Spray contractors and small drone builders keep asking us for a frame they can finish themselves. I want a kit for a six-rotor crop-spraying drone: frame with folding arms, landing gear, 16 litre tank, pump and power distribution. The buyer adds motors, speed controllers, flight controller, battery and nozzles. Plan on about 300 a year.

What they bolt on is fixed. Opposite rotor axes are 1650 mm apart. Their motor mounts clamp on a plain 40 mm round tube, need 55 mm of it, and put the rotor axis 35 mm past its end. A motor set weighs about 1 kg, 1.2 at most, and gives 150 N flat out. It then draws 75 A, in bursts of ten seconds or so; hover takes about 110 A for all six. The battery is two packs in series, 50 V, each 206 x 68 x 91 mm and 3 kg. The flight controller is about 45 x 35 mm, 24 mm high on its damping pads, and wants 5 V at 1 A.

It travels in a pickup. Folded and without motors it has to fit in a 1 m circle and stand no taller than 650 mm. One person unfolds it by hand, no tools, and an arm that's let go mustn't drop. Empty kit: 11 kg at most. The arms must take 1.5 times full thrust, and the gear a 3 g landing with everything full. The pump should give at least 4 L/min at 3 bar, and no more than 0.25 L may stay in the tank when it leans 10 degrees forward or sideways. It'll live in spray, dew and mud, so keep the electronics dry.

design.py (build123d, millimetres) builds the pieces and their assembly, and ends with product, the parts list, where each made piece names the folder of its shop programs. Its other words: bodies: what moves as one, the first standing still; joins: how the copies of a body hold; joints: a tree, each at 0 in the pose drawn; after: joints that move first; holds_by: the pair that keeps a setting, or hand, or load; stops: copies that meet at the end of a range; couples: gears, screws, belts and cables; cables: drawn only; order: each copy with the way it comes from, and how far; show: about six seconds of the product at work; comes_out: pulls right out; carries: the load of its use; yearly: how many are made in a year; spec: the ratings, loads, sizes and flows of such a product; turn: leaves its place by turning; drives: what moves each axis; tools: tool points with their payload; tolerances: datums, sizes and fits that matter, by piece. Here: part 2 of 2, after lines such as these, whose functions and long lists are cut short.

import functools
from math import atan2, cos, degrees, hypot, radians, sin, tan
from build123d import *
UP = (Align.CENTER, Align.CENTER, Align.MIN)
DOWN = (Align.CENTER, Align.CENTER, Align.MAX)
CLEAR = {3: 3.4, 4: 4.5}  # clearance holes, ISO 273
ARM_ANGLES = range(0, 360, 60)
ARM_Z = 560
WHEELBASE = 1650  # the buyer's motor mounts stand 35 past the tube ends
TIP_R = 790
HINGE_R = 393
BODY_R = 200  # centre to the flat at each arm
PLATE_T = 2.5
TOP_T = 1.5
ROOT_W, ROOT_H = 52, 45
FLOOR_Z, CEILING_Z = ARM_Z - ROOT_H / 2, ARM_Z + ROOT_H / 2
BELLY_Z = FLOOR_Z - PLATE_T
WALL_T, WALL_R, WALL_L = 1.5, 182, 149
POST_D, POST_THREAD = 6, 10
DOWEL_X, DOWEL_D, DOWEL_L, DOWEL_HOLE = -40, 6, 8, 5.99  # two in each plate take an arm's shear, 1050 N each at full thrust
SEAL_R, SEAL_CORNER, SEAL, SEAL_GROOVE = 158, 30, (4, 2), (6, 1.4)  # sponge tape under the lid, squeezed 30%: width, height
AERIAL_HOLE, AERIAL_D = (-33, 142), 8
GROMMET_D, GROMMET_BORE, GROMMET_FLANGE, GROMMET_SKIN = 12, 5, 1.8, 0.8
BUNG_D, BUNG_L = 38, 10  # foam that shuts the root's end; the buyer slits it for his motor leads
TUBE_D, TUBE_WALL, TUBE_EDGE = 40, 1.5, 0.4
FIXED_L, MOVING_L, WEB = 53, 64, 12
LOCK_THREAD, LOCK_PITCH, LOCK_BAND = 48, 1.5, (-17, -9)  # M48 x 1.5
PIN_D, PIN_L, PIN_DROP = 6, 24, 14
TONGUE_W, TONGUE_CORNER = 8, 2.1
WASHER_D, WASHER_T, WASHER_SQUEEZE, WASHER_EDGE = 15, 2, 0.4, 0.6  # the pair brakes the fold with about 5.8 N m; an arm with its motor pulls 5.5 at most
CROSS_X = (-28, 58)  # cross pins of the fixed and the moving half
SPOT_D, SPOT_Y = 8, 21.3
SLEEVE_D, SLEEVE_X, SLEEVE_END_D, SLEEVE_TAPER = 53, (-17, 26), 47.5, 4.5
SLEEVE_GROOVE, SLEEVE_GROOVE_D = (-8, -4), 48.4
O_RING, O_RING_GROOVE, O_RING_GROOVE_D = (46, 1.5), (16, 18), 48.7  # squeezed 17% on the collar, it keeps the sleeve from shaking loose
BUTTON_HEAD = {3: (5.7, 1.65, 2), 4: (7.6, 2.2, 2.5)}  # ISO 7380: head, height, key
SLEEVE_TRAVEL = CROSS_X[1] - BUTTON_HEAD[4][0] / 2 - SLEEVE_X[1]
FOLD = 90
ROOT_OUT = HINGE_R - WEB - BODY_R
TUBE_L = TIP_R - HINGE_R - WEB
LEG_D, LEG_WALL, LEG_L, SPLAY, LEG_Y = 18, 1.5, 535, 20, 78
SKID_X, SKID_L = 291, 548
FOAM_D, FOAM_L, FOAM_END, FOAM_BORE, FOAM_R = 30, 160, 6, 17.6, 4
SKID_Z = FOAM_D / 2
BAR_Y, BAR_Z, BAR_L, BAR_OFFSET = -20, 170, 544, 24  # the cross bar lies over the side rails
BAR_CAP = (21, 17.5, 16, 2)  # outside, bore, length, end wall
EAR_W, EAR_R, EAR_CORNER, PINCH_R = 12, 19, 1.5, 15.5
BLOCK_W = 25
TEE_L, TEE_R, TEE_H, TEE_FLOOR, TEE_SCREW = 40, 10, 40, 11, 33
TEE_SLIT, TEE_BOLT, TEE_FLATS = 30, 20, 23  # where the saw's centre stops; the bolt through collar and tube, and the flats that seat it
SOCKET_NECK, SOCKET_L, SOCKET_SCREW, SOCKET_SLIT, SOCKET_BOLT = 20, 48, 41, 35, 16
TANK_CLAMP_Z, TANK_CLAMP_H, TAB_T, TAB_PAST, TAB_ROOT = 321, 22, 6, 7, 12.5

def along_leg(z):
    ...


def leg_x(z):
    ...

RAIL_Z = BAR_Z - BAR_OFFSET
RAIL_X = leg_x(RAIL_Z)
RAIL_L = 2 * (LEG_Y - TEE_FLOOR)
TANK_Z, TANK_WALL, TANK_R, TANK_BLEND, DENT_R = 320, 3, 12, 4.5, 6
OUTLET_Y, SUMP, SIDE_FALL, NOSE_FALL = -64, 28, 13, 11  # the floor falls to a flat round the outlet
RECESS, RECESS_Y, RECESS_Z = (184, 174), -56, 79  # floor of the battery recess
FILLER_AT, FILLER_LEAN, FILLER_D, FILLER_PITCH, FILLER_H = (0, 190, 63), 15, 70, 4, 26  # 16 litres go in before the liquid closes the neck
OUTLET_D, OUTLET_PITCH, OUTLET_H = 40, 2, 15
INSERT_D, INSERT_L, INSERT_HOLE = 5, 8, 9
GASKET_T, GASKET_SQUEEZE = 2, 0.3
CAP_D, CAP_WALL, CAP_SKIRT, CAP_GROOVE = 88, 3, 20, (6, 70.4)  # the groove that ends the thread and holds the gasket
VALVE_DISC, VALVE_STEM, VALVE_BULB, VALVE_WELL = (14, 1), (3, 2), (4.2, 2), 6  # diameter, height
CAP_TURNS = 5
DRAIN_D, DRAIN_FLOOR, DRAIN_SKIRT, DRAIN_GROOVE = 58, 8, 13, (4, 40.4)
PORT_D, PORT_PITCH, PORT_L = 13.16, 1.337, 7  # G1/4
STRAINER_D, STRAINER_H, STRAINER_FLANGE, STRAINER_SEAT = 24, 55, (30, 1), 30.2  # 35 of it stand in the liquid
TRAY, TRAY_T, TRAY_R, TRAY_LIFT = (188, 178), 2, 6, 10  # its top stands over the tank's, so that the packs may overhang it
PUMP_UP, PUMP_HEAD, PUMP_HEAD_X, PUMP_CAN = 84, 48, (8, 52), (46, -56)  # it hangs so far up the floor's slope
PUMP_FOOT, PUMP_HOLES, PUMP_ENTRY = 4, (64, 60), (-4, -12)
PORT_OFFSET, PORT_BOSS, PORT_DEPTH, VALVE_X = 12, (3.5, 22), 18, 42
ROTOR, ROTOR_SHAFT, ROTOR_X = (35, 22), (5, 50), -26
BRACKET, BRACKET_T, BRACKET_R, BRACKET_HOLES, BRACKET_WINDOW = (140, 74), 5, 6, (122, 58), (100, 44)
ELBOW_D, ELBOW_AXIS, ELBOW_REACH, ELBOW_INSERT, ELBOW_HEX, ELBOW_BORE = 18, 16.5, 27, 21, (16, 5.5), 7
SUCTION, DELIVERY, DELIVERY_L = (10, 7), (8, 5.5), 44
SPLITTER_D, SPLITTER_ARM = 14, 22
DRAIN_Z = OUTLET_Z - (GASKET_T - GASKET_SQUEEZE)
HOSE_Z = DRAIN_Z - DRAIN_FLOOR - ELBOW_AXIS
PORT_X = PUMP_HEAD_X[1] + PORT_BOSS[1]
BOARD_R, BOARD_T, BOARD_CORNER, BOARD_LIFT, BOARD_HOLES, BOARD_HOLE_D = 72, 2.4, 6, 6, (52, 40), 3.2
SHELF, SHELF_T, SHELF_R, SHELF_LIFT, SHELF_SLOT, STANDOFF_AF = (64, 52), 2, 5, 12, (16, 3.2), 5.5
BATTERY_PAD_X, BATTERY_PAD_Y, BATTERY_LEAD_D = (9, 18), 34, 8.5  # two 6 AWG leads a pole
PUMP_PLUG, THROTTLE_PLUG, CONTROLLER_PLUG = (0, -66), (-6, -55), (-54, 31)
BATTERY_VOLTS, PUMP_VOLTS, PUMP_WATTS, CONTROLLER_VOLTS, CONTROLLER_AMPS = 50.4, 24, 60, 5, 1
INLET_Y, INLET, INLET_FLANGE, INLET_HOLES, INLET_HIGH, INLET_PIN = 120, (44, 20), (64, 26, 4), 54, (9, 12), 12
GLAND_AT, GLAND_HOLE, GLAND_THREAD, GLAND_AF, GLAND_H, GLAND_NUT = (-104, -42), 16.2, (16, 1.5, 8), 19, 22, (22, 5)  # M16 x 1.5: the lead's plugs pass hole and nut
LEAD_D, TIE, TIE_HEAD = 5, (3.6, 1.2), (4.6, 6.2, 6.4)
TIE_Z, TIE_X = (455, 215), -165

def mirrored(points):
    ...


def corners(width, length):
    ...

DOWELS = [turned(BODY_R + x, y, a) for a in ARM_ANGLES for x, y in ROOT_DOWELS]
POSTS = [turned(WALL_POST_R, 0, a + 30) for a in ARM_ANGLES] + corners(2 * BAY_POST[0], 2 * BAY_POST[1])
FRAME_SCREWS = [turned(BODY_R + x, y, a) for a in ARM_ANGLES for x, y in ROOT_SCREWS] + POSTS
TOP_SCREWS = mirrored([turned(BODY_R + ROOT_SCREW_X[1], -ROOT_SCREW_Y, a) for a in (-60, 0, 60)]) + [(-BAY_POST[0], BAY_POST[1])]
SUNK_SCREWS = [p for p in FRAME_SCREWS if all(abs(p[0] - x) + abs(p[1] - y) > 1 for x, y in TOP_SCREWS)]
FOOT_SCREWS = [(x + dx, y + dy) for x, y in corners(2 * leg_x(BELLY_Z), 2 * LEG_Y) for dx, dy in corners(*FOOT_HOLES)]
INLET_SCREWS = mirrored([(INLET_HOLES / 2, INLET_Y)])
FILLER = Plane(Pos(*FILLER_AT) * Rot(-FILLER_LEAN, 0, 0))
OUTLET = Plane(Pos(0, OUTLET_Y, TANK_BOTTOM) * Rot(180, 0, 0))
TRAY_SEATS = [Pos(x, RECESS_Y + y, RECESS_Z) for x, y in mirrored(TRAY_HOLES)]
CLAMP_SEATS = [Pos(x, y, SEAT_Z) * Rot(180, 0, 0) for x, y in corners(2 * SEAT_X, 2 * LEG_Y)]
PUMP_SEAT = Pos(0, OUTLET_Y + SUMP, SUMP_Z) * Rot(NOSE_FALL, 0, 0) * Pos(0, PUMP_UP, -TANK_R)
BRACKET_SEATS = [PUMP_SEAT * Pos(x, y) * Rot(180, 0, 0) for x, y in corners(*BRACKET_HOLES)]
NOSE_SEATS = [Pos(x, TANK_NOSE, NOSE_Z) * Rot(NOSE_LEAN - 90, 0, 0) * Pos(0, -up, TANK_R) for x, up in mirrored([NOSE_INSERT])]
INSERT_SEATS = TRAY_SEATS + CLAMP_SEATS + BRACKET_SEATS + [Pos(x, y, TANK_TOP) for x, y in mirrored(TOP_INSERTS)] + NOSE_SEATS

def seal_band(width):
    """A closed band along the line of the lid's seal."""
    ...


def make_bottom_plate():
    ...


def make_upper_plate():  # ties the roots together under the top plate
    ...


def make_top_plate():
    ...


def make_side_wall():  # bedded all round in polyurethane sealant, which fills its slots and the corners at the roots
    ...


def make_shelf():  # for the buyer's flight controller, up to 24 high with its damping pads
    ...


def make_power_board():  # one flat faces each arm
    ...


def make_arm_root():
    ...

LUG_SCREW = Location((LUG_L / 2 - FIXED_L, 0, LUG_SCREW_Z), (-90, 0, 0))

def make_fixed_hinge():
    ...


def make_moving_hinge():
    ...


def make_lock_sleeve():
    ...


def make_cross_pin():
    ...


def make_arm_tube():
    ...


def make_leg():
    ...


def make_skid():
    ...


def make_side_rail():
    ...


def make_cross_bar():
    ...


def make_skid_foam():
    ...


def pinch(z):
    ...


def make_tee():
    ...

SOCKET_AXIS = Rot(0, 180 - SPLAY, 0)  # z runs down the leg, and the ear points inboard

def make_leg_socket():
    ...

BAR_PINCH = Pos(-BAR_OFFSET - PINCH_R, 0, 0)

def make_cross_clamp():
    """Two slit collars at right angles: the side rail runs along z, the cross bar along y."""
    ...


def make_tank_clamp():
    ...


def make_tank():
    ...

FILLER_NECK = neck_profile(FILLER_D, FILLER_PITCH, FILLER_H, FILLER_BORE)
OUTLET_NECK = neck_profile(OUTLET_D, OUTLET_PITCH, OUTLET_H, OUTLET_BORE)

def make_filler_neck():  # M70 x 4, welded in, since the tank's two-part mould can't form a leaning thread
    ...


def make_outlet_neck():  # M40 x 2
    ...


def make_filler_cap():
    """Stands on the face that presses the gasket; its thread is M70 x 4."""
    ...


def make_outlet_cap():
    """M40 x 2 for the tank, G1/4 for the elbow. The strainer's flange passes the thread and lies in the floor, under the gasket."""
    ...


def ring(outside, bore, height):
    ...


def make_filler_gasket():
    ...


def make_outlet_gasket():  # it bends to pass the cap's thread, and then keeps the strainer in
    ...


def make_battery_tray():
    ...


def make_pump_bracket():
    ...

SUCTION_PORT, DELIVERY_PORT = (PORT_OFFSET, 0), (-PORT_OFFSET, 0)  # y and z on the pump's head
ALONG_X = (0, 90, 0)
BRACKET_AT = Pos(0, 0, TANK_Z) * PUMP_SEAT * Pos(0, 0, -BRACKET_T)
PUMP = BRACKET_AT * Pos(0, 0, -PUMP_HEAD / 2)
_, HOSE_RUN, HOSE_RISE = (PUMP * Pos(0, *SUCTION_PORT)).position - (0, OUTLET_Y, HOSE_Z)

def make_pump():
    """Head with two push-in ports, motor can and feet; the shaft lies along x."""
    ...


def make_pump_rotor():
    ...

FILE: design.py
def make_outlet_elbow():
    """Push-in elbow G1/4, whose body swivels on its thread; it seats on z = 0 and takes the hose from +x."""
    with BuildPart() as elbow:
        with BuildSketch():
            RegularPolygon(ELBOW_HEX[0] / 2, 6, major_radius=False)
        extrude(amount=ELBOW_HEX[1])
        Cylinder(PORT_D / 2, PORT_L, align=DOWN)
        with Locations((0, 0, ELBOW_HEX[1])):
            Cylinder(ELBOW_D / 2 - 1.5, ELBOW_AXIS - ELBOW_HEX[1], align=UP)
        with Locations(Location((ELBOW_REACH, 0, ELBOW_AXIS), ALONG_X)):
            Cylinder(ELBOW_D / 2, ELBOW_REACH + ELBOW_D / 2, align=DOWN)
            fillet(elbow.faces().sort_by(Axis.X)[0].edges(), 1)
            Cylinder(SUCTION[0] / 2, ELBOW_INSERT, align=DOWN, mode=Mode.SUBTRACT)
            Cylinder(ELBOW_BORE / 2 + 0.5, ELBOW_REACH + ELBOW_BORE / 2 + 1, align=DOWN, mode=Mode.SUBTRACT)
        Cylinder(ELBOW_BORE / 2, 2 * ELBOW_AXIS, mode=Mode.SUBTRACT)
    return elbow.part


def make_suction_hose():
    turn_x, y = PORT_X + 2 * SUCTION[0], hypot(HOSE_RUN, HOSE_RISE)
    with BuildPart() as hose:
        with BuildLine() as path:
            Line((ELBOW_REACH - ELBOW_INSERT, 0), (turn_x, 0))
            TangentArc((turn_x, 0), (turn_x, y), tangent=(1, 0))
            Line((turn_x, y), (PORT_X - PORT_DEPTH, y))
        with BuildSketch(Plane.YZ.offset(ELBOW_REACH - ELBOW_INSERT)):
            Circle(SUCTION[0] / 2)
            Circle(SUCTION[1] / 2, mode=Mode.SUBTRACT)
        sweep(path=path.line)
    return hose.part


def make_delivery_hose():
    return ring(*DELIVERY, DELIVERY_L)


def make_hose_splitter():
    """Push-in Y piece for the left and right nozzle lines; the hose stops on z = 0."""
    with BuildPart() as splitter:
        Cylinder(SPLITTER_D / 2, PORT_DEPTH, align=DOWN)
        with BuildSketch():
            SlotCenterToCenter(SPLITTER_D, SPLITTER_D + 0.5)
        extrude(amount=SPLITTER_ARM)
        Cylinder(DELIVERY[0] / 2, PORT_DEPTH, align=DOWN, mode=Mode.SUBTRACT)
        Cylinder(DELIVERY[1] / 2, 3, align=UP, mode=Mode.SUBTRACT)
        with BuildSketch(Plane.XY.offset(2)):
            SlotCenterToCenter(SPLITTER_D, DELIVERY[1] + 0.5)
        extrude(amount=6, mode=Mode.SUBTRACT)
        with Locations(*[(x, y, SPLITTER_ARM) for x, y in mirrored([(SPLITTER_D / 2, 0)])]):
            Cylinder(DELIVERY[0] / 2, SPLITTER_ARM - 8, align=DOWN, mode=Mode.SUBTRACT)
    return splitter.part


def make_strainer():
    with BuildPart() as strainer:
        Cylinder(STRAINER_FLANGE[0] / 2, STRAINER_FLANGE[1], align=UP)
        Cylinder(STRAINER_D / 2, STRAINER_H, align=UP)
        Cylinder(STRAINER_D / 2 - 1, STRAINER_H - 1, align=UP, mode=Mode.SUBTRACT)
        with Locations((0, 0, STRAINER_H / 2)):
            with PolarLocations(STRAINER_D / 2, 12):  # the mesh spans these windows
                Box(4, 4, STRAINER_H - 8, mode=Mode.SUBTRACT)
    return strainer.part


def make_vent_valve():
    """An umbrella valve: its disc lies under z = 0, and its bulb snaps through the cap."""
    with BuildPart() as valve:
        Cylinder(VALVE_DISC[0] / 2, VALVE_DISC[1], align=DOWN)
        Cylinder(VALVE_STEM[0] / 2, VALVE_STEM[1], align=UP)
        with Locations((0, 0, VALVE_STEM[1])):
            Cone(VALVE_BULB[0] / 2, VALVE_BULB[0] / 4, VALVE_BULB[1], align=UP)
    return valve.part


def make_root_bung():
    with BuildPart() as bung:
        Cylinder(BUNG_D / 2, BUNG_L, align=UP)
    return bung.part


def make_lid_seal():
    with BuildPart() as seal:
        extrude(seal_band(SEAL[0]), amount=SEAL[1])
    return seal.part


def make_grommet():
    """The lid's outer face lies on z = 0. Its skin stays shut until the buyer pierces it for an aerial's lead."""
    with BuildPart() as grommet:
        with Locations((0, 0, GROMMET_FLANGE / 2), (0, 0, -TOP_T - GROMMET_FLANGE / 2)):
            Cylinder(GROMMET_D / 2, GROMMET_FLANGE)
        fillet(grommet.edges(), 0.4 * GROMMET_FLANGE)
        Cylinder(AERIAL_D / 2, TOP_T, align=DOWN)
        with Locations((0, 0, GROMMET_FLANGE - GROMMET_SKIN)):
            Cylinder(GROMMET_BORE / 2, GROMMET_D, align=DOWN, mode=Mode.SUBTRACT)
    return grommet.part


def make_friction_washer():
    """Drawn free; its bevelled rim leads it into the fork."""
    with BuildPart() as washer:
        Cylinder(WASHER_D / 2, WASHER_T, align=UP)
        chamfer(washer.faces().sort_by(Axis.Z)[-1].edges(), WASHER_EDGE)
        Cylinder(PIN_D / 2, WASHER_T, align=UP, mode=Mode.SUBTRACT)
    return washer.part


def make_o_ring():
    with BuildPart() as o_ring:
        Torus(sum(O_RING) / 2, O_RING[1] / 2)
    return o_ring.part


def make_battery_inlet():
    """Its flange seals on z = 0 with a moulded lip, the plug goes in from below and the solder cups stand on top."""
    with BuildPart() as inlet:
        with BuildSketch():
            SlotOverall(*INLET_FLANGE[:2])
            with Locations(*mirrored([(INLET_HOLES / 2, 0)])):
                Circle(CLEAR[3] / 2, mode=Mode.SUBTRACT)
        extrude(amount=INLET_FLANGE[2])
        with BuildSketch(Plane.XY.offset(INLET_HIGH[0])):
            SlotOverall(*INLET)
        extrude(amount=-sum(INLET_HIGH))
        with BuildSketch(Plane.XY.offset(-INLET_HIGH[1])):
            SlotOverall(INLET[0] - 3, INLET[1] - 3)
            with Locations(*mirrored([(sum(BATTERY_PAD_X) / 2, 0)])):
                Circle(INLET_PIN / 2, mode=Mode.SUBTRACT)
        extrude(amount=INLET_HIGH[1] - 1, mode=Mode.SUBTRACT)
    return inlet.part


def make_cable_gland():
    """Its hexagon seats on z = 0, the thread points to -z, and the dome nut grips the lead."""
    with BuildPart() as gland:
        Cylinder(GLAND_AF / 2 - 0.3, GLAND_H, align=UP)
        fillet(gland.faces().sort_by(Axis.Z)[-1].edges(), 3.5)
        with BuildSketch(Plane.XY, Plane.XY.offset(0.4 * GLAND_H)):
            RegularPolygon(GLAND_AF / 2, 6, major_radius=False)
        extrude(amount=GLAND_NUT[1])
        Cylinder(GLAND_THREAD[0] / 2, GLAND_THREAD[2], align=DOWN)
        Cylinder(LEAD_D / 2 + 0.1, 3 * GLAND_H, mode=Mode.SUBTRACT)
    return gland.part


def make_gland_nut():
    with BuildPart() as nut:
        with BuildSketch():
            RegularPolygon(GLAND_NUT[0] / 2, 6, major_radius=False)
            Circle(GLAND_THREAD[0] / 2, mode=Mode.SUBTRACT)
        extrude(amount=GLAND_NUT[1])
    return nut.part


LEAD_OFFSET = (LEG_D + LEAD_D) / 2 + 0.2


def make_cable_tie():
    """Drawn round an 18 mm tube and the pump's lead, which lies toward +x."""
    with BuildPart() as tie:
        with BuildSketch():
            Circle(LEG_D / 2 + TIE[1])
            with Locations((LEAD_OFFSET, 0)):
                Circle(LEAD_D / 2 + 0.2 + TIE[1])
            Polygon(*[(x + r * cos(radians(56)), s * r * sin(radians(56))) for x, r, s in (
                (0, LEG_D / 2 + TIE[1], 1), (0, LEG_D / 2 + TIE[1], -1), (LEAD_OFFSET, LEAD_D / 2 + TIE[1], -1), (LEAD_OFFSET, LEAD_D / 2 + TIE[1], 1))], align=None)
        extrude(amount=TIE[0] / 2, both=True)
        with Locations((LEAD_OFFSET + LEAD_D / 2 + TIE_HEAD[0] / 2, 0, 0)):
            Box(*TIE_HEAD)
        Cylinder(LEG_D / 2, TIE_HEAD[2], mode=Mode.SUBTRACT)
        with Locations((LEAD_OFFSET, 0, 0)):
            Cylinder(LEAD_D / 2 + 0.3, TIE_HEAD[2], mode=Mode.SUBTRACT)
    return tie.part


def make_bar_cap():
    """A soft cap; the tube's end meets it on z = 0."""
    d, bore, length, end = BAR_CAP
    with BuildPart() as cap:
        with Locations((0, 0, end)):
            Cylinder(d / 2, length, align=DOWN)
        fillet(cap.faces().sort_by(Axis.Z)[-1].edges(), end)
        Cylinder(bore / 2, length, align=DOWN, mode=Mode.SUBTRACT)
    return cap.part


def make_post():
    with BuildPart() as post:
        Cylinder(POST_D / 2, ROOT_H)
        chamfer(post.edges().filter_by(GeomType.CIRCLE), 0.3)
        with Locations(*[Rot(a, 0, 0) * Pos(0, 0, ROOT_H / 2) for a in (0, 180)]):
            Cylinder(3 / 2, POST_THREAD, align=DOWN, mode=Mode.SUBTRACT)
    return post.part


def make_shelf_standoff():
    with BuildPart() as standoff:
        Cylinder(0.59 * STANDOFF_AF, SHELF_LIFT, align=UP)
        chamfer(standoff.edges().filter_by(GeomType.CIRCLE), 0.08 * STANDOFF_AF)
        with BuildSketch():
            RegularPolygon(STANDOFF_AF / 2, 6, major_radius=False, rotation=30)
        extrude(amount=SHELF_LIFT, mode=Mode.INTERSECT)
        Cylinder(3 / 2, SHELF_LIFT, align=UP, mode=Mode.SUBTRACT)
    return standoff.part


def dowel_pin(d, length):
    with BuildPart() as pin:
        Cylinder(d / 2, length, align=UP)
        chamfer(pin.edges().filter_by(GeomType.CIRCLE), d / 10)
    return pin.part


def make_insert():
    with BuildPart() as insert:
        Cylinder(INSERT_D / 2, INSERT_L, align=DOWN)
        Cylinder(4 / 2, INSERT_L, align=DOWN, mode=Mode.SUBTRACT)
    return insert.part


def make_lock_nut():
    with BuildPart() as nut:
        with BuildSketch():
            RegularPolygon(5.5 / 2, 6, major_radius=False)
        extrude(amount=2.4)
        Cylinder(2.6, 4, align=UP)
        Cylinder(3 / 2, 4, align=UP, mode=Mode.SUBTRACT)
    return nut.part


def screw(d, length, head, key):
    """head: its outline as (radius, z), from the shank round to the top."""
    top = head[-1][1]
    with BuildPart() as part:
        with BuildSketch(Plane.XZ):
            Polygon((0, -length), (0.39 * d, -length), (d / 2, 0.12 * d - length), *head, (0, top), align=None)
        revolve(axis=Axis.Z)
        with BuildSketch(Plane.XY.offset(top)):
            RegularPolygon(key / 2, 6, major_radius=False)
        extrude(amount=-0.35 * d, mode=Mode.SUBTRACT)
    return part.part


def cap_screw(d, length):  # ISO 4762
    head, key = {3: (5.5, 2.5), 4: (7, 3)}[d]
    return screw(d, length, [(d / 2, 0), (head / 2, 0), (head / 2, 0.9 * d), (0.45 * head, d)], key)


def button_screw(d, length):  # ISO 7380
    head, high, key = BUTTON_HEAD[d]
    return screw(d, length, [(d / 2, 0), (head / 2, 0), (head / 2, 0.15 * high), (0.42 * head, 0.5 * high), (0.21 * head, high)], key)


def sunk_screw(length):  # ISO 10642 M3
    return screw(3, length, [(1.5, -1.86), (3.36, 0)], 2)


# ================================================================ Where things stand

FLIP = Rot(180, 0, 0)
ARMS = [Rot(0, 0, a) * Pos(0, 0, ARM_Z) for a in ARM_ANGLES]
ROOTS = [arm * Pos(BODY_R, 0, 0) for arm in ARMS]
HINGES = [arm * Pos(HINGE_R, 0, 0) for arm in ARMS]
PINS = [hinge * Location((0, 0, -PIN_DROP), (-90, 0, 0)) for hinge in HINGES]
CROSSES = [hinge * Location((x, 0, 0), (-90, 0, 0)) for hinge in HINGES for x in CROSS_X]
SIDES = [Rot(0, 0, a) * Pos(SKID_X, 0, SKID_Z) * Rot(0, -SPLAY, 0) for a in (0, 180)]  # z runs up the legs
LEGS = [side * Pos(0, y, 0) for side in SIDES for y in (-LEG_Y, LEG_Y)]
FEET = [Rot(0, 0, a) * Pos(leg_x(BELLY_Z), y, BELLY_Z) for a in (0, 180) for y in (-LEG_Y, LEG_Y)]
TANK_CLAMPS = [leg * Pos(0, 0, along_leg(TANK_CLAMP_Z)) for leg in LEGS]
CROSS_CLAMPS = [Location(Plane((s * RAIL_X, BAR_Y, RAIL_Z), x_dir=(0, 0, -1), z_dir=(0, -1, 0))) for s in (1, -1)]
RAILS = [side * Pos(0, 0, along_leg(RAIL_Z)) * Rot(0, 0, 90) for side in SIDES]
TEES = [leg * Rot(0, 0, -90) for leg in LEGS]
TEES += [side * Location(Plane((0, s * LEG_Y, along_leg(RAIL_Z)), x_dir=(0, 0, s), z_dir=(0, -s, 0))) for side in SIDES for s in (-1, 1)]
FOAMS = [side * Rot(a, 0, 0) * Pos(0, 0, SKID_L / 2 + FOAM_END - FOAM_L) for side in SIDES for a in (90, -90)]
PINCHES = [hinge * LUG_SCREW for hinge in HINGES] + [foot * SOCKET_AXIS * pinch(SOCKET_SCREW) for foot in FEET]
PINCHES += [clamp * pinch(0) for clamp in TANK_CLAMPS + CROSS_CLAMPS] + [clamp * BAR_PINCH for clamp in CROSS_CLAMPS]
PINCHES += [tee * pinch(TEE_SCREW) for tee in TEES]
TUBE_BOLTS = [(tee * Pos(0, 0, z) * Rot(-90, 0, 0), grip) for z, grip in ((0, BLOCK_W), (TEE_BOLT, TEE_FLATS)) for tee in TEES]  # each with what it grips
TUBE_BOLTS += [(foot * SOCKET_AXIS * Pos(0, 0, SOCKET_BOLT) * Rot(a, 0, 0), BLOCK_W) for foot, a in zip(FEET, (90, -90) * 2)]
TUBE_BOLTS += [(clamp * Rot(90, 0, 0), TEE_FLATS) for clamp in TANK_CLAMPS]  # the low head, not the nut, faces the pump's lead
TANK = Pos(0, 0, TANK_Z)
FILLER_RIM = TANK * FILLER.location * Pos(0, 0, FILLER_H)
CAP = FILLER_RIM * Pos(0, 0, GASKET_T - GASKET_SQUEEZE)
DRAIN = Pos(0, OUTLET_Y, DRAIN_Z)
LID_Z = CEILING_Z + PLATE_T
DELIVERY_WAY = PUMP * Location((PORT_X - PORT_DEPTH, *DELIVERY_PORT), ALONG_X)
BOARD_Z = FLOOR_Z + BOARD_LIFT
SHELF_Z = BOARD_Z + BOARD_T + SHELF_LIFT
LEAD_LEG = LEGS[3] * Rot(0, 0, -90)  # x points along the skid, toward the other leg
TIES = [LEAD_LEG * Pos(0, 0, along_leg(z)) for z in TIE_Z]
TIES += [Location(Plane((TIE_X, BAR_Y, BAR_Z), x_dir=(0, 0, 1), z_dir=(1, 0, 0)))]

if __name__ == "__main__":
    wall, post, root, leg_socket = make_side_wall(), make_post(), make_arm_root(), make_leg_socket()
    fixed_hinge, moving_hinge, sleeve, arm_tube = make_fixed_hinge(), make_moving_hinge(), make_lock_sleeve(), make_arm_tube()
    hinge_pin, washer, cross_pin = dowel_pin(PIN_D, PIN_L), make_friction_washer(), make_cross_pin()
    o_ring, dowel, bung = make_o_ring(), dowel_pin(DOWEL_D, DOWEL_L), make_root_bung()
    leg, skid, rail, foam, tee = make_leg(), make_skid(), make_side_rail(), make_skid_foam(), make_tee()
    cross_clamp, tank_clamp, tie, insert, nut = make_cross_clamp(), make_tank_clamp(), make_cable_tie(), make_insert(), make_lock_nut()
    board_spacer, standoff, tray_spacer, bar_cap = ring(6, 3.2, BOARD_LIFT), make_shelf_standoff(), ring(8, 4.3, TRAY_LIFT), make_bar_cap()
    button_3x8, button_3x12, button_3x16 = (button_screw(3, length) for length in (8, 12, 16))
    button_4x8, button_4x10, button_4x12, button_4x20 = (button_screw(4, length) for length in (8, 10, 12, 20))
    cap_3x12, cap_3x30, cap_4x12, sunk_3x8 = cap_screw(3, 12), cap_screw(3, 30), cap_screw(4, 12), sunk_screw(8)
    assembly = Compound(children=[
        Pos(0, 0, BELLY_Z) * make_bottom_plate(),  # Bottom plate-1
        Pos(0, 0, CEILING_Z) * make_upper_plate(),  # Upper plate-1
        Pos(0, 0, LID_Z - SEAL_GROOVE[1]) * make_lid_seal(),  # Lid seal-1
        Pos(0, 0, LID_Z) * make_top_plate(),  # Top plate-1
        Pos(*AERIAL_HOLE, LID_Z + TOP_T) * make_grommet(),  # Aerial grommet-1
        *[arm * Rot(0, 0, 30) * Location(Plane.YZ.offset(WALL_R - WALL_T / 2)) * wall for arm in ARMS],  # Side wall
        *[Pos(x, y, ARM_Z) * post for x, y in POSTS],  # Post
        *[Pos(x, y, BELLY_Z) * FLIP * button_3x8 for x, y in FRAME_SCREWS],  # Bottom screw
        *[Pos(x, y, LID_Z) * sunk_3x8 for x, y in SUNK_SCREWS],  # Upper screw
        *[Pos(x, y, LID_Z + TOP_T) * cap_3x12 for x, y in TOP_SCREWS],  # Top screw
        *[Pos(x, y, z) * dowel for z in (BELLY_Z, LID_Z - DOWEL_L) for x, y in DOWELS],  # Root dowel
        Pos(0, 0, BOARD_Z) * make_power_board(),  # Power board-1
        *[Pos(x, y, FLOOR_Z) * board_spacer for x, y in corners(*BOARD_HOLES)],  # Board spacer
        *[Pos(x, y, BOARD_Z + BOARD_T) * standoff for x, y in corners(*BOARD_HOLES)],  # Shelf standoff
        *[Pos(x, y, BELLY_Z) * FLIP * button_3x16 for x, y in corners(*BOARD_HOLES)],  # Board screw
        Pos(0, 0, SHELF_Z) * make_shelf(),  # Controller shelf-1
        *[Pos(x, y, SHELF_Z + SHELF_T) * button_3x8 for x, y in corners(*BOARD_HOLES)],  # Shelf screw
        Pos(0, INLET_Y, FLOOR_Z) * make_battery_inlet(),  # Battery inlet-1
        *[Pos(x, y, BELLY_Z) * FLIP * button_3x12 for x, y in INLET_SCREWS],  # Inlet screw
        *[Pos(x, y, FLOOR_Z + INLET_FLANGE[2]) * nut for x, y in INLET_SCREWS],  # Inlet nut
        Pos(*GLAND_AT, BELLY_Z) * FLIP * make_cable_gland(),  # Cable gland-1
        Pos(*GLAND_AT, FLOOR_Z) * make_gland_nut(),  # Gland nut-1
        *[place * root for place in ROOTS],  # Arm root
        *[place * Location((ROOT_OUT - BUNG_L - 1, 0, 0), ALONG_X) * bung for place in ROOTS],  # Root bung
        *[hinge * fixed_hinge for hinge in HINGES],  # Fixed hinge half
        *[hinge * moving_hinge for hinge in HINGES],  # Moving hinge half
        *[pin * Pos(0, 0, -PIN_L / 2) * hinge_pin for pin in PINS],  # Hinge pin
        *[pin * Rot(a, 0, 0) * Pos(0, 0, (TONGUE_W - WASHER_SQUEEZE) / 2) * washer for pin in PINS for a in (0, 180)],  # Friction washer
        *[hinge * sleeve for hinge in HINGES],  # Lock sleeve
        *[hinge * Location((sum(O_RING_GROOVE) / 2, 0, 0), ALONG_X) * o_ring for hinge in HINGES],  # Sleeve O-ring
        *[hinge * Pos(WEB, 0, 0) * arm_tube for hinge in HINGES],  # Arm tube
        *[cross * cross_pin for cross in CROSSES],  # Cross pin
        *[cross * Rot(a, 0, 0) * Pos(0, 0, SPOT_Y) * button_4x8 for cross in CROSSES for a in (0, 180)],  # Socket screw, thread lock
        *[foot * leg_socket for foot in FEET],  # Leg socket
        *[Pos(x, y, FLOOR_Z) * button_4x10 for x, y in FOOT_SCREWS],  # Leg socket screw, thread lock
        *[place * Pos(0, 0, TEE_FLOOR) * Rot(0, 0, 90) * Rot(0, -90, 0) * leg for place in LEGS],  # Leg
        *[place * tank_clamp for place in TANK_CLAMPS],  # Tank clamp
        *[place * cross_clamp for place in CROSS_CLAMPS],  # Cross clamp
        *[place * rail for place in RAILS],  # Side rail
        Pos(0, BAR_Y, BAR_Z) * make_cross_bar(),  # Cross bar-1
        *[Pos(s * BAR_L / 2, BAR_Y, BAR_Z) * Rot(0, s * 90, 0) * bar_cap for s in (1, -1)],  # Bar cap
        *[place * tee for place in TEES],  # Tee
        *[side * Rot(0, 0, 90) * skid for side in SIDES],  # Skid
        *[place * foam for place in FOAMS],  # Skid foam
        *[place * Pos(0, 0, EAR_W / 2) * cap_3x12 for place in PINCHES],  # Pinch screw
        *[place * Pos(0, 0, grip / 2) * cap_3x30 for place, grip in TUBE_BOLTS],  # Tube bolt
        *[place * FLIP * Pos(0, 0, grip / 2) * nut for place, grip in TUBE_BOLTS],  # Lock nut
        TANK * make_tank(),  # Tank-1
        TANK * FILLER.location * make_filler_neck(),  # Filler neck-1
        TANK * OUTLET.location * make_outlet_neck(),  # Outlet neck-1
        *[TANK * seat * insert for seat in INSERT_SEATS],  # Tank insert
        *[TANK * seat * Pos(0, 0, TAB_T) * cap_4x12 for seat in CLAMP_SEATS],  # Tank screw
        CAP * Pos(0, 0, -GASKET_T) * make_filler_gasket(),  # Filler gasket-1
        CAP * make_filler_cap(),  # Filler cap-1
        CAP * make_vent_valve(),  # Vent valve-1
        *[TANK * seat * tray_spacer for seat in TRAY_SEATS],  # Tray spacer
        TANK * Pos(0, RECESS_Y, RECESS_Z + TRAY_LIFT) * make_battery_tray(),  # Battery tray-1
        *[TANK * seat * Pos(0, 0, TRAY_LIFT + TRAY_T) * button_4x20 for seat in TRAY_SEATS],  # Tray screw
        DRAIN * make_outlet_gasket(),  # Outlet gasket-1
        DRAIN * Pos(0, 0, -STRAINER_FLANGE[1]) * make_strainer(),  # Strainer-1
        DRAIN * FLIP * make_outlet_cap(),  # Outlet cap-1
        DRAIN * FLIP * Pos(0, 0, DRAIN_FLOOR) * make_outlet_elbow(),  # Outlet elbow-1
        BRACKET_AT * make_pump_bracket(),  # Pump bracket-1
        *[TANK * seat * Pos(0, 0, BRACKET_T) * button_4x12 for seat in BRACKET_SEATS],  # Bracket screw
        PUMP * make_pump(),  # Pump-1
        PUMP * make_pump_rotor(),  # Pump rotor-1
        *[BRACKET_AT * Pos(x, y, -PUMP_FOOT) * FLIP * button_3x8 for x, y in corners(*PUMP_HOLES)],  # Pump screw
        Pos(0, OUTLET_Y, HOSE_Z) * Rot(degrees(atan2(HOSE_RISE, HOSE_RUN)), 0, 0) * make_suction_hose(),  # Suction hose-1
        DELIVERY_WAY * make_delivery_hose(),  # Delivery hose-1
        DELIVERY_WAY * Pos(0, 0, DELIVERY_L) * make_hose_splitter(),  # Hose splitter-1
        *[place * tie for place in TIES],  # Cable tie
    ])


# ================================================================ The product


def at(place, x=0, y=0, z=0):
    return [round(v, 3) for v in (place * Pos(x, y, z)).position]


def way(place, x=0, y=0, z=1):
    return [round(v, 5) for v in (place * Pos(x, y, z)).position - place.position]


def copies(name, first, last=None):
    """Copies first to last of a piece; with one number, all from 1 to it."""
    return [f"{name}-{n}" for n in (range(1, first + 1) if last is None else range(first, last + 1))]


def put(names, direction, travel):
    return {"put": [names] if isinstance(names, str) else names, "from": direction, "travel": travel}


def thread(male, d, pitch, start, end):
    return {"male": male, "d": d, "pitch": pitch, "from": list(start), "to": list(end)}


def made(folder, material, finish, **more):
    return {"folder": folder, "material": material, "finish": finish, **more}


def bought(name, material, finish, grams, **more):
    return {"bought": name, "material": material, "finish": finish, "grams": grams, **more}


def fastener(name, finish="stainless steel"):
    return {"bought": name, "material": "stainless steel 304", "finish": finish}


def carbon_tube(d, wall, length, finish):
    grams = round(1.55e-3 * 3.14 * (d - wall) * wall * length, 1)
    return bought(f"carbon fibre tube {d} x {d - 2 * wall:g}, 3K roll-wrapped, ground outside, cut to {length:g}", "carbon fibre", finish, grams)


ABOVE, BELOW = [0, 0, 1], [0, 0, -1]
LAMINATE, ALLOY, HARD_ALLOY = "phenolic laminate", "aluminium 6061-T6", "aluminium 7075-T6"
CARBON, WHITE, BLACK, GRAPHITE = "#3a3938 plastic", "#f0eeec plastic", "#161616 anodised aluminium", "#3a3938 anodised aluminium"
PUMP_NAME = f"brushless motor {PUMP_VOLTS} V {PUMP_WATTS} W with sensorless controller and diaphragm pump head, 5 L/min at 3.5 bar, 10 bar at most"
SLEEVE_TURN = round(SLEEVE_TRAVEL / LOCK_PITCH * 360)
PROOF_LOAD = round(225 * (WHEELBASE / 2 - HINGE_R) / (TIP_R - HINGE_R))  # 225 N at the rotor axis (1.5 times full thrust), brought in to the tube's end
ARM_NUMBERS = range(1, len(ARMS) + 1)
UNDER_PUMP = way(PUMP, z=-1)


def pinch_step(n):
    """The screws of the leg sockets that face each other come in from outboard."""
    place = PINCHES[n - 1]
    if len(ARMS) < n <= len(ARMS) + len(FEET):
        return {"put": [f"Pinch screw-{n}"], "path": [way(place, z=40), way(FEET[n - len(ARMS) - 1], 130, 0, -60)]}
    return put(f"Pinch screw-{n}", way(place), 14)


def cross_steps(n):
    cross = CROSSES[n - 1]
    return [put(f"Cross pin-{n}", way(cross), 46), put(f"Socket screw, thread lock-{2 * n - 1}", way(cross), 10), put(f"Socket screw, thread lock-{2 * n}", way(cross, z=-1), 10)]


def bolt_steps(n):
    bolt, _ = TUBE_BOLTS[n - 1]
    return [put(f"Tube bolt-{n}", way(bolt), 32), put(f"Lock nut-{n}", way(bolt, z=-1), 8)]


def arm_steps(n):
    out = way(HINGES[n - 1], 1, 0, 0)
    return [
        {"group": f"arm {n}", "steps": [
            {"put": [f"Fixed hinge half-{n}"]},
            {"group": f"tongue {n}", "steps": [
                {"put": [f"Moving hinge half-{n}"]}, put(f"Friction washer-{2 * n - 1}", way(PINS[n - 1]), 22), put(f"Friction washer-{2 * n}", way(PINS[n - 1], z=-1), 22)]},
            put(f"@tongue {n}", out, 18), put(f"Hinge pin-{n}", way(PINS[n - 1]), 36),
            {"group": f"sleeve {n}", "steps": [{"put": [f"Lock sleeve-{n}"]}, put(f"Sleeve O-ring-{n}", way(HINGES[n - 1], -1, 0, 0), 38)]},
            put(f"@sleeve {n}", out, 85), put(f"Arm tube-{n}", out, 56), *cross_steps(2 * n)]},
        put(f"Root bung-{n}", out, 12), put(f"@arm {n}", out, 45), *cross_steps(2 * n - 1), pinch_step(n)]


def leg_way(n, sign=-1):
    return way(LEGS[n - 1], z=sign)


def rail_steps(n):
    along = way(SIDES[n - 1], 0, 1, 0)
    return [
        {"group": f"rail {n}", "steps": [
            {"put": [f"Side rail-{n}"]}, put(f"Cross clamp-{n}", [0, -1, 0], 65),
            put(f"Tee-{2 * n + 3}", [-v for v in along], 32), put(f"Tee-{2 * n + 4}", along, 32)]},
        put(f"@rail {n}", leg_way(2 * n), 155)]


def both(steps):
    return [step for some in steps for step in some]


def all_arms(joint, value):
    return {joint.format(n): value for n in ARM_NUMBERS}


ORDER = [
    {"put": ["Bottom plate-1"]},
    put(copies("Leg socket", 4), BELOW, 20), put(copies("Leg socket screw, thread lock", 16), ABOVE, 12),
    put("Cable gland-1", BELOW, 10), put("Gland nut-1", ABOVE, 10), put("Battery inlet-1", ABOVE, 16),
    put(copies("Inlet screw", 2), BELOW, 14), put(copies("Inlet nut", 2), ABOVE, 8),
    put(copies("Board screw", 4), BELOW, 18), put(copies("Board spacer", 4), ABOVE, 15), put("Power board-1", ABOVE, 10),
    put(copies("Shelf standoff", 4), ABOVE, 8), put("Controller shelf-1", ABOVE, 10), put(copies("Shelf screw", 4), ABOVE, 10),
    put(copies("Arm root", 6), ABOVE, 20), put(copies("Post", len(POSTS)), ABOVE, 48), put(copies("Bottom screw", len(FRAME_SCREWS)), BELOW, 12),
    put(copies("Side wall", 6), ABOVE, 50), put("Upper plate-1", ABOVE, 10), put(copies("Upper screw", len(SUNK_SCREWS)), ABOVE, 12),
    put(copies("Root dowel", len(DOWELS)), BELOW, 10), put(copies("Root dowel", len(DOWELS) + 1, 2 * len(DOWELS)), ABOVE, 10), put("Lid seal-1", ABOVE, 5),
    {"group": "lid", "steps": [{"put": ["Top plate-1"]}, put("Aerial grommet-1", ABOVE, 6)]}, put("@lid", ABOVE, 10), put(copies("Top screw", len(TOP_SCREWS)), ABOVE, 14),
    *both(arm_steps(n) for n in ARM_NUMBERS),
    {"group": "tank", "steps": [
        {"put": ["Tank-1"]}, put("Filler neck-1", way(CAP), 10), put("Outlet neck-1", BELOW, 10),
        put(copies("Tank insert", 4) + copies("Tank insert", 13, 18), ABOVE, 10), put(copies("Tank insert", 5, 8), BELOW, 10), put(copies("Tank insert", 9, 12), UNDER_PUMP, 10),
        put(copies("Tank insert", 19, 20), way(NOSE_SEATS[0]), 10),
        put(copies("Tray spacer", 4), ABOVE, 10), put("Battery tray-1", ABOVE, 15), put(copies("Tray screw", 4), ABOVE, 22),
        {"group": "outlet", "steps": [
            {"put": ["Outlet cap-1"]}, put("Strainer-1", ABOVE, 15), put("Outlet gasket-1", ABOVE, STRAINER_H), put("Outlet elbow-1", BELOW, 10)]},
        put("@outlet", BELOW, STRAINER_H + 2), put("Pump bracket-1", UNDER_PUMP, 10), put(copies("Bracket screw", 4), UNDER_PUMP, 14),
        put(["Pump-1", "Pump rotor-1"], UNDER_PUMP, 20), put(copies("Pump screw", 4), UNDER_PUMP, 10),
        put("Suction hose-1", [1, 0, 0], 24), put("Delivery hose-1", [1, 0, 0], 20), put("Hose splitter-1", [1, 0, 0], 20),
        put(copies("Tank clamp", 2), leg_way(1), 60), put(["Tank screw-1", "Tank screw-3"], BELOW, 14)]},  # finger tight until the tank is on its legs
    put(copies("Leg", 2), leg_way(1), 45), put(copies("Leg", 3, 4), leg_way(3), 45), put("@tank", leg_way(1), 340),
    put(copies("Tank clamp", 3, 4), leg_way(3), 340), put(["Tank screw-2", "Tank screw-4"], BELOW, 14),

    *rail_steps(1), *rail_steps(2), put("Cross bar-1", [1, 0, 0], BAR_L), put("Bar cap-1", [1, 0, 0], 18), put("Bar cap-2", [-1, 0, 0], 18),
    put(copies("Tee", 2), leg_way(1), 32), put(copies("Tee", 3, 4), leg_way(3), 32), put(copies("Skid", 2), [0, -1, 0], SKID_L / 2 + 105),
    *both(bolt_steps(n) for n in range(1, len(TUBE_BOLTS) + 1)), *[pinch_step(n) for n in range(len(ARMS) + 1, len(PINCHES) + 1)],
    *[put(f"Skid foam-{n}", way(foam_place), FOAM_L) for n, foam_place in enumerate(FOAMS, 1)],
    {"put": copies("Cable tie", len(TIES)), "in_place": "tied"},
    {"group": "cap", "steps": [{"put": ["Filler cap-1"]}, put(["Vent valve-1", "Filler gasket-1"], way(CAP, z=-1), 26)]}, put("@cap", way(CAP), 20),
]

# Supply rails:
#   50.4 V from the buyer's 12S battery, 110 A in hover and 450 A at full thrust: battery inlet (250 A, 500 A peak), two 6 AWG leads a pole,
#   J1 of the power board (250 A, 500 A peak), and six XT90 sockets (J2 to J7; 45 A, 90 A peak, of which full thrust takes 75) for the arms.
#   Full thrust warms the leads (27 mm2) by 1.4 K a second and the board's tightest neck (23 mm2) by under 2, so that it may last half a minute.
#   24 V, 2.5 A, from the board's first fused converter, behind a surge cut-off: J8, the pump's lead, the controller inside the pump.
#   5 V, 1 A, from its second fused converter: J10 and the lead to the shelf, for the buyer's flight controller, receiver and GPS.
#   That lead also carries the battery's voltage to the controller and the pump's throttle back, which leaves on J9 and joins the pump's lead.
#   50.4 V, 5 A, fused, on the XT60 socket J11: for the power module of a controller that needs more.
#   Pulling the battery plug stops everything. The rotors' rail has no fuse, as is usual on such aircraft: a blown fuse would drop it.
#   The kit has no cells; their protection is left to the buyer's packs and flight controller.
BOARD_TOP = BOARD_Z + BOARD_T
LEAD_ARCH = 28  # the radius of the leads' bends
BATTERY_LEADS = [
    {"d": BATTERY_LEAD_D, "finish": colour, "through": [
        ["frame", [s * x, INLET_Y, FLOOR_Z + INLET_HIGH[0]], ABOVE],
        *[["frame", [s * x, y, BOARD_TOP + LEAD_ARCH], [0, -1, 0]] for y in (INLET_Y - LEAD_ARCH, BATTERY_PAD_Y + LEAD_ARCH)],
        ["frame", [s * x, BATTERY_PAD_Y, BOARD_TOP], BELOW]]}
    for s, colour in ((1, "red rubber"), (-1, "black rubber")) for x in BATTERY_PAD_X]
PUMP_LEAD = {"d": LEAD_D, "finish": "black rubber", "through": [
    ["frame", [*PUMP_PLUG, BOARD_TOP], ABOVE],
    ["frame", [(PUMP_PLUG[0] + GLAND_AT[0]) / 2, (PUMP_PLUG[1] + GLAND_AT[1]) / 2, BOARD_TOP + 28], [GLAND_AT[0] - PUMP_PLUG[0], GLAND_AT[1] - PUMP_PLUG[1], 0]],
    ["frame", [*GLAND_AT, FLOOR_Z + GLAND_NUT[1]], BELOW], ["frame", [*GLAND_AT, BELLY_Z - GLAND_H], BELOW],
    *[["frame", at(LEAD_LEG, LEAD_OFFSET + clear, 0, along_leg(z)), way(LEAD_LEG, z=-1)] for z, clear in ((TIE_Z[0], 0), (400, 0), (TANK_CLAMP_Z, 8), (TIE_Z[1], 0))],
    ["frame", [18 - leg_x(BAR_Z), -48, BAR_Z + 16], [0.6, 0.75, -0.25]],
    ["frame", at(TIES[-1], LEAD_OFFSET), [1, 0, 0]], ["frame", at(TIES[-1], LEAD_OFFSET, 0, 20), [1, 0, 0]],
    ["frame", at(PUMP, PUMP_CAN[1], *PUMP_ENTRY), [1, 0, 0]]]}
THROTTLE_LEAD = {"d": 2.5, "finish": "white rubber", "through": [
    ["frame", [*THROTTLE_PLUG, BOARD_TOP], ABOVE], PUMP_LEAD["through"][1]]}
CONTROLLER_LEAD = {"d": 3, "finish": "white rubber", "through": [
    ["frame", [*CONTROLLER_PLUG, BOARD_TOP], ABOVE], ["frame", [-38, 18, SHELF_Z + 11], [1, -0.8, 0]], ["frame", [-8, 0, SHELF_Z + SHELF_T + 1.5], [1, 0, 0]]]}

product = {
    "name": "Folding six-arm spraying drone frame, 16 L",
    "yearly": 300,
    "pieces": {
        "Bottom plate": made("bottom_plate", HARD_ALLOY, GRAPHITE),
        "Upper plate": made("upper_plate", HARD_ALLOY, GRAPHITE),
        "Top plate": made("top_plate", ALLOY, GRAPHITE),
        "Side wall": made("side_wall", LAMINATE, "black plastic"),
        "Controller shelf": made("controller_shelf", LAMINATE, CARBON),
        "Power board": made("power_board", "FR4", "green"),
        "Arm root": made("arm_root", "aluminium A356", "#3a3938 paint"),
        "Fixed hinge half": made("fixed_hinge", ALLOY, BLACK, threads=[thread(True, LOCK_THREAD, LOCK_PITCH, (LOCK_BAND[1], 0, 0), (LOCK_BAND[0], 0, 0))]),
        "Moving hinge half": made("moving_hinge", ALLOY, BLACK),
        "Lock sleeve": made("lock_sleeve", ALLOY, BLACK, threads=[thread(False, LOCK_THREAD, LOCK_PITCH, (SLEEVE_X[0], 0, 0), (SLEEVE_GROOVE[0], 0, 0))]),
        "Cross pin": made("cross_pin", "stainless steel 303", "stainless steel"),
        "Leg socket": made("leg_socket", ALLOY, BLACK),
        "Tank clamp": made("tank_clamp", ALLOY, BLACK),
        "Cross clamp": made("cross_clamp", ALLOY, BLACK),
        "Tee": made("tee", ALLOY, BLACK),
        "Skid foam": made("skid_foam", "foam", "#262626 rubber"),
        "Tank": made("tank", "HDPE", WHITE),
        "Filler neck": made("filler_neck", "HDPE", WHITE, threads=[thread(True, FILLER_D, FILLER_PITCH, (0, 0, FILLER_H), (0, 0, FILLER_NECK[2][0]))]),
        "Outlet neck": made("outlet_neck", "HDPE", WHITE, threads=[thread(True, OUTLET_D, OUTLET_PITCH, (0, 0, OUTLET_H), (0, 0, OUTLET_NECK[2][0]))]),
        "Filler cap": made("filler_cap", "PP", "black plastic", threads=[thread(False, FILLER_D, FILLER_PITCH, (0, 0, -CAP_SKIRT), (0, 0, -CAP_GROOVE[0]))]),
        "Filler gasket": made("filler_gasket", "rubber EPDM", "black rubber"),
        "Outlet cap": made("outlet_cap", "PP", "white plastic", threads=[thread(False, OUTLET_D, OUTLET_PITCH, (0, 0, -DRAIN_SKIRT), (0, 0, -DRAIN_GROOVE[0]))]),
        "Outlet gasket": made("outlet_gasket", "rubber EPDM", "black rubber"),
        "Battery tray": made("battery_tray", ALLOY, BLACK),
        "Pump bracket": made("pump_bracket", "aluminium 5052-H32", "aluminium"),
        "Arm tube": carbon_tube(TUBE_D, TUBE_WALL, TUBE_L, CARBON),
        **{name: carbon_tube(LEG_D, LEG_WALL, length, "#161616 plastic") for name, length in (("Leg", LEG_L), ("Skid", SKID_L), ("Side rail", RAIL_L), ("Cross bar", BAR_L))},
        "Pump": bought(PUMP_NAME, "PA6-GF30", "black plastic", 260),
        "Pump rotor": bought(PUMP_NAME, "steel", "steel", 70),
        "Outlet elbow": bought("push-in elbow G1/4, 10 mm tube, swivelling, 10 bar", "PBT", "black plastic", 24, threads=[thread(True, PORT_D, PORT_PITCH, (0, 0, 0), (0, 0, -PORT_L))]),
        "Suction hose": bought("polyurethane hose 10 x 7", "TPU", "clear", 16, tube=SUCTION[0]),
        "Delivery hose": bought("polyurethane hose 8 x 5.5", "TPU", "clear", 1.5, tube=DELIVERY[0]),
        "Hose splitter": bought("push-in Y piece, 8 mm tube, 10 bar", "PBT", "black plastic", 11),
        "Strainer": bought("top-hat strainer 24 x 55, flange 30, 50 mesh", "stainless steel 316", "stainless steel", 12),
        "Battery inlet": bought("anti-spark panel socket for the battery plug, sealed, IP67, 2 pole, 12 mm pins, 100 V 250 A, 500 A peak", "PA6", "#e8b820 plastic", 70),
        "Lid seal": bought("closed-cell EPDM sponge tape 4 x 2, soft, self-adhesive", "foam", "black rubber", 1.2),
        "Root bung": bought("closed-cell polyethylene foam cord 38, cut to 10", "foam", "#262626 rubber", 0.4),
        "Aerial grommet": bought("rubber grommet, blind, for an 8 mm hole, 8 x 5, 1.5 mm panel", "rubber EPDM", "black rubber", 0.52, flexible=True),
        "Vent valve": bought("umbrella valve 14 mm, opens at 5 mbar", "rubber EPDM", "black rubber", 0.3),
        "Bar cap": bought("tube end cap, soft, for round tube 18", "TPE", "black rubber", 2),
        "Cable gland": bought("black nylon gland M16 x 1.5 for 4.5 to 10 mm cable, IP68", "PA6", "black plastic", 6.4, threads=[
            thread(True, *GLAND_THREAD[:2], (0, 0, 0), (0, 0, -GLAND_THREAD[2]))]),
        "Gland nut": bought("black nylon locknut M16 x 1.5", "PA6", "black plastic", 1.3, threads=[thread(False, *GLAND_THREAD[:2], (0, 0, 0), (0, 0, GLAND_NUT[1]))]),
        "Cable tie": bought("cable tie 3.6 x 140, nylon, 180 N", "PA6", "black plastic", 0.5, flexible=True),
        "Post": bought("aluminium round standoff M3 x 45, female-female, outside 6", "aluminium", "#9a1c2c anodised aluminium", 3, threads=[
            thread(False, 3, 0.5, (0, 0, s * ROOT_H / 2), (0, 0, s * (ROOT_H / 2 - POST_THREAD))) for s in (1, -1)]),
        "Shelf standoff": bought("hexagon standoff M3 x 12, female-female, 5.5 across flats, brass", "brass", "brass", 2.1, threads=[
            thread(False, 3, 0.5, (0, 0, z), (0, 0, SHELF_LIFT / 2)) for z in (0, SHELF_LIFT)]),
        "Board spacer": bought("round spacer M3 x 6, bore 3.2, outside 6, nylon", "PA6", "white plastic", 0.15),
        "Tray spacer": bought("aluminium round spacer M4 x 10, plain, outside 8", "aluminium", BLACK, 1),
        "Hinge pin": bought("hardened dowel pin 6 m6 x 24, stainless steel C1, ISO 8734", "stainless steel 420", "stainless steel", 5.3),
        "Root dowel": fastener("ISO2338 6x8"),
        "Friction washer": bought("polyurethane washer 6 x 15 x 2, bevelled, 85 Shore A", "TPU", "black rubber", 0.35),
        "Sleeve O-ring": {"bought": "ORING 46x1.5", "material": "rubber EPDM", "finish": "black rubber"},
        "Tank insert": {"bought": "INSERT M4x8"},
        # All screws that have no lock nut are set with medium thread lock
        "Bottom screw": fastener("ISO7380 M3x8"),
        "Upper screw": fastener("ISO10642 M3x8"),
        "Top screw": fastener("ISO4762 M3x12"),
        "Board screw": fastener("ISO7380 M3x16"),
        "Shelf screw": fastener("ISO7380 M3x8"),
        "Inlet screw": fastener("ISO7380 M3x12"),
        "Inlet nut": fastener("ISO10511 M3"),
        "Socket screw, thread lock": fastener("ISO7380 M4x8"),
        "Leg socket screw, thread lock": fastener("ISO7380 M4x10"),
        "Pinch screw": fastener("ISO4762 M3x12"),
        "Tube bolt": fastener("ISO4762 M3x30"),
        "Lock nut": fastener("ISO10511 M3"),
        "Tank screw": fastener("ISO4762 M4x12"),
        "Tray screw": fastener("ISO7380 M4x20", "blackened steel"),
        "Bracket screw": fastener("ISO7380 M4x12"),
        "Pump screw": fastener("ISO7380 M3x8"),
    },
    "bodies": {
        "frame": ["Bottom plate-1"],
        **{f"arm {n}": [f"Moving hinge half-{n}", f"Arm tube-{n}", f"Cross pin-{2 * n}", *copies("Socket screw, thread lock", 4 * n - 1, 4 * n)] for n in ARM_NUMBERS},
        **{f"sleeve {n}": [f"Lock sleeve-{n}", f"Sleeve O-ring-{n}"] for n in ARM_NUMBERS},
        "cap": ["Filler cap-1", "Filler gasket-1", "Vent valve-1"],
        "pump rotor": ["Pump rotor-1"],
    },
    "joins": [
        *[[f"Hinge pin-{n}", f"Fixed hinge half-{n}", "press"] for n in ARM_NUMBERS],
        *[[f"Root dowel-{k}", f"Arm root-{(k - 1) // 2 % len(ARMS) + 1}", "press"] for k in range(1, 2 * len(DOWELS) + 1)],
        *[[f"Arm root-{n}", f"Fixed hinge half-{n}", "glue"] for n in ARM_NUMBERS],  # the pinch screw draws the socket's mouth shut on the wet epoxy
        *[[f"Root bung-{n}", f"Arm root-{n}", "press"] for n in ARM_NUMBERS],
        *[[f"Side wall-{n}", plate, "glue"] for n in ARM_NUMBERS for plate in ("Bottom plate-1", "Upper plate-1")],
        ["Lid seal-1", "Upper plate-1", "glue"], ["Aerial grommet-1", "Top plate-1", "snap"],
        *[[f"Arm tube-{n}", f"Moving hinge half-{n}", "glue"] for n in ARM_NUMBERS],
        *[[f"Leg-{n}", f"{fitting}-{n}", "clamp"] for n in (1, 2, 3, 4) for fitting in ("Leg socket", "Tank clamp", "Tee")],
        *[[f"Side rail-{(n + 1) // 2}", f"Tee-{n + 4}", "clamp"] for n in (1, 2, 3, 4)],
        *[[name, f"Cross clamp-{n}", "clamp"] for n in (1, 2) for name in (f"Side rail-{n}", "Cross bar-1")],
        *[[f"Bar cap-{n}", "Cross bar-1", "press"] for n in (1, 2)],
        *[[f"Skid foam-{n}", f"Skid-{(n + 1) // 2}", "press"] for n in (1, 2, 3, 4)],
        *[[name, "Tank-1", "press"] for name in copies("Tank insert", len(INSERT_SEATS))],  # knurled, and melted into blind bosses
        ["Filler neck-1", "Tank-1", "weld"], ["Outlet neck-1", "Tank-1", "weld"],  # spin welded
        ["Filler gasket-1", "Filler cap-1", "press"], ["Vent valve-1", "Filler cap-1", "snap"],
        # Each hose end is held by the toothed collet of a push-in port and sealed by its O-ring
        ["Suction hose-1", "Outlet elbow-1", "clamp"], ["Suction hose-1", "Pump-1", "clamp"],
        ["Delivery hose-1", "Pump-1", "clamp"], ["Delivery hose-1", "Hose splitter-1", "press"],
        ["Cable tie-1", "Leg-4", "tie"], ["Cable tie-2", "Leg-4", "tie"], ["Cable tie-3", "Cross bar-1", "tie"],
    ],
    # A sleeve locks its arm straight; unlocked, the friction washers hold it at any angle, but only while new and dry
    "joints": [
        *[{"name": f"fold {n}", "type": "hinge", "on": "frame", "moves": f"arm {n}", "at": at(PINS[n - 1]), "axis": way(PINS[n - 1]), "range": [0, FOLD],
           "after": {f"lock {n}.turn": SLEEVE_TURN}, "holds_by": [f"Friction washer-{2 * n}", f"Moving hinge half-{n}"]} for n in ARM_NUMBERS],
        *[{"name": f"lock {n}", "type": "turn-slide", "on": f"arm {n}", "moves": f"sleeve {n}", "at": at(HINGES[n - 1]), "axis": way(HINGES[n - 1], 1, 0, 0),
           "range": {"turn": [0, SLEEVE_TURN], "slide": [0, SLEEVE_TRAVEL]}, "holds_by": [f"Sleeve O-ring-{n}", f"Moving hinge half-{n}"]} for n in ARM_NUMBERS],
        {"name": "cap", "type": "screw", "on": "frame", "moves": "cap", "at": at(CAP), "axis": way(CAP), "pitch": FILLER_PITCH, "range": [0, 360 * CAP_TURNS], "comes_out": True},
        {"name": "pump", "type": "hinge", "on": "frame", "moves": "pump rotor", "at": at(PUMP, ROTOR_X), "axis": [1, 0, 0]},
    ],
    "couples": [{"follows": f"lock {n}.slide", "drive": f"lock {n}.turn", "ratio": LOCK_PITCH / 360, "between": [f"Lock sleeve-{n}", f"Fixed hinge half-{n}"]} for n in ARM_NUMBERS],
    "stops": [{"joint": f"fold {n}", "at": angle, "between": [f"Moving hinge half-{n}", f"Fixed hinge half-{n}"]} for n in ARM_NUMBERS for angle in (0, FOLD)],
    "drives": [{"joint": "pump", "by": ["Pump-1", "Pump rotor-1"], "rated": 0.15, "peak": 0.3, "speed": 18000}],
    "tools": [{"on": "Tank-1", "at": at(TANK * PUMP_SEAT), "payload_kg": 16}],
    "carries": [{"on": ["Tank-1"], "newtons": 160}, {"on": ["Battery tray-1"], "newtons": 60}],
    "cables": [*BATTERY_LEADS, PUMP_LEAD, THROTTLE_LEAD, CONTROLLER_LEAD],
    "tolerances": {"together": [["Arm root", "Bottom plate"], ["Arm root", "Upper plate"]]},  # the dowel holes are reamed with the roots screwed on
    "order": ORDER,
    "show": [
        {"move": all_arms("lock {}.turn", SLEEVE_TURN), "seconds": 1},
        {"move": all_arms("fold {}", FOLD), "seconds": 1.3},
        {"move": all_arms("fold {}", 0), "seconds": 1.3},
        {"move": all_arms("lock {}.turn", 0), "seconds": 1},
        {"move": {"cap": 360 * CAP_TURNS}, "seconds": 0.7},
        {"move": {"cap": 0}, "seconds": 0.7},
        {"move": {"pump": 1800}, "seconds": 0.5, "steady": True},
    ],
    "spec": {
        "size": [2 * TIP_R, None, None],
        "grams": 8500,
        "volts": BATTERY_VOLTS,
        "loads": [{"on": "Arm tube-1", "newtons": PROOF_LOAD, "way": ABOVE, "at": at(ARMS[0], TIP_R)}],
        "flows": [
            {"of": "water", "bar": 0.1, "in": at(FILLER_RIM, z=-5), "out": at(PUMP, VALVE_X + 5, *SUCTION_PORT), "bore": 6},
            {"of": "water", "bar": 10, "in": at(PUMP, VALVE_X + 5, *DELIVERY_PORT), "out": at(DELIVERY_WAY, SPLITTER_D / 2, 0, DELIVERY_L + SPLITTER_ARM - 3), "bore": 5}],
        "use": "outdoor, wet",
    },
}
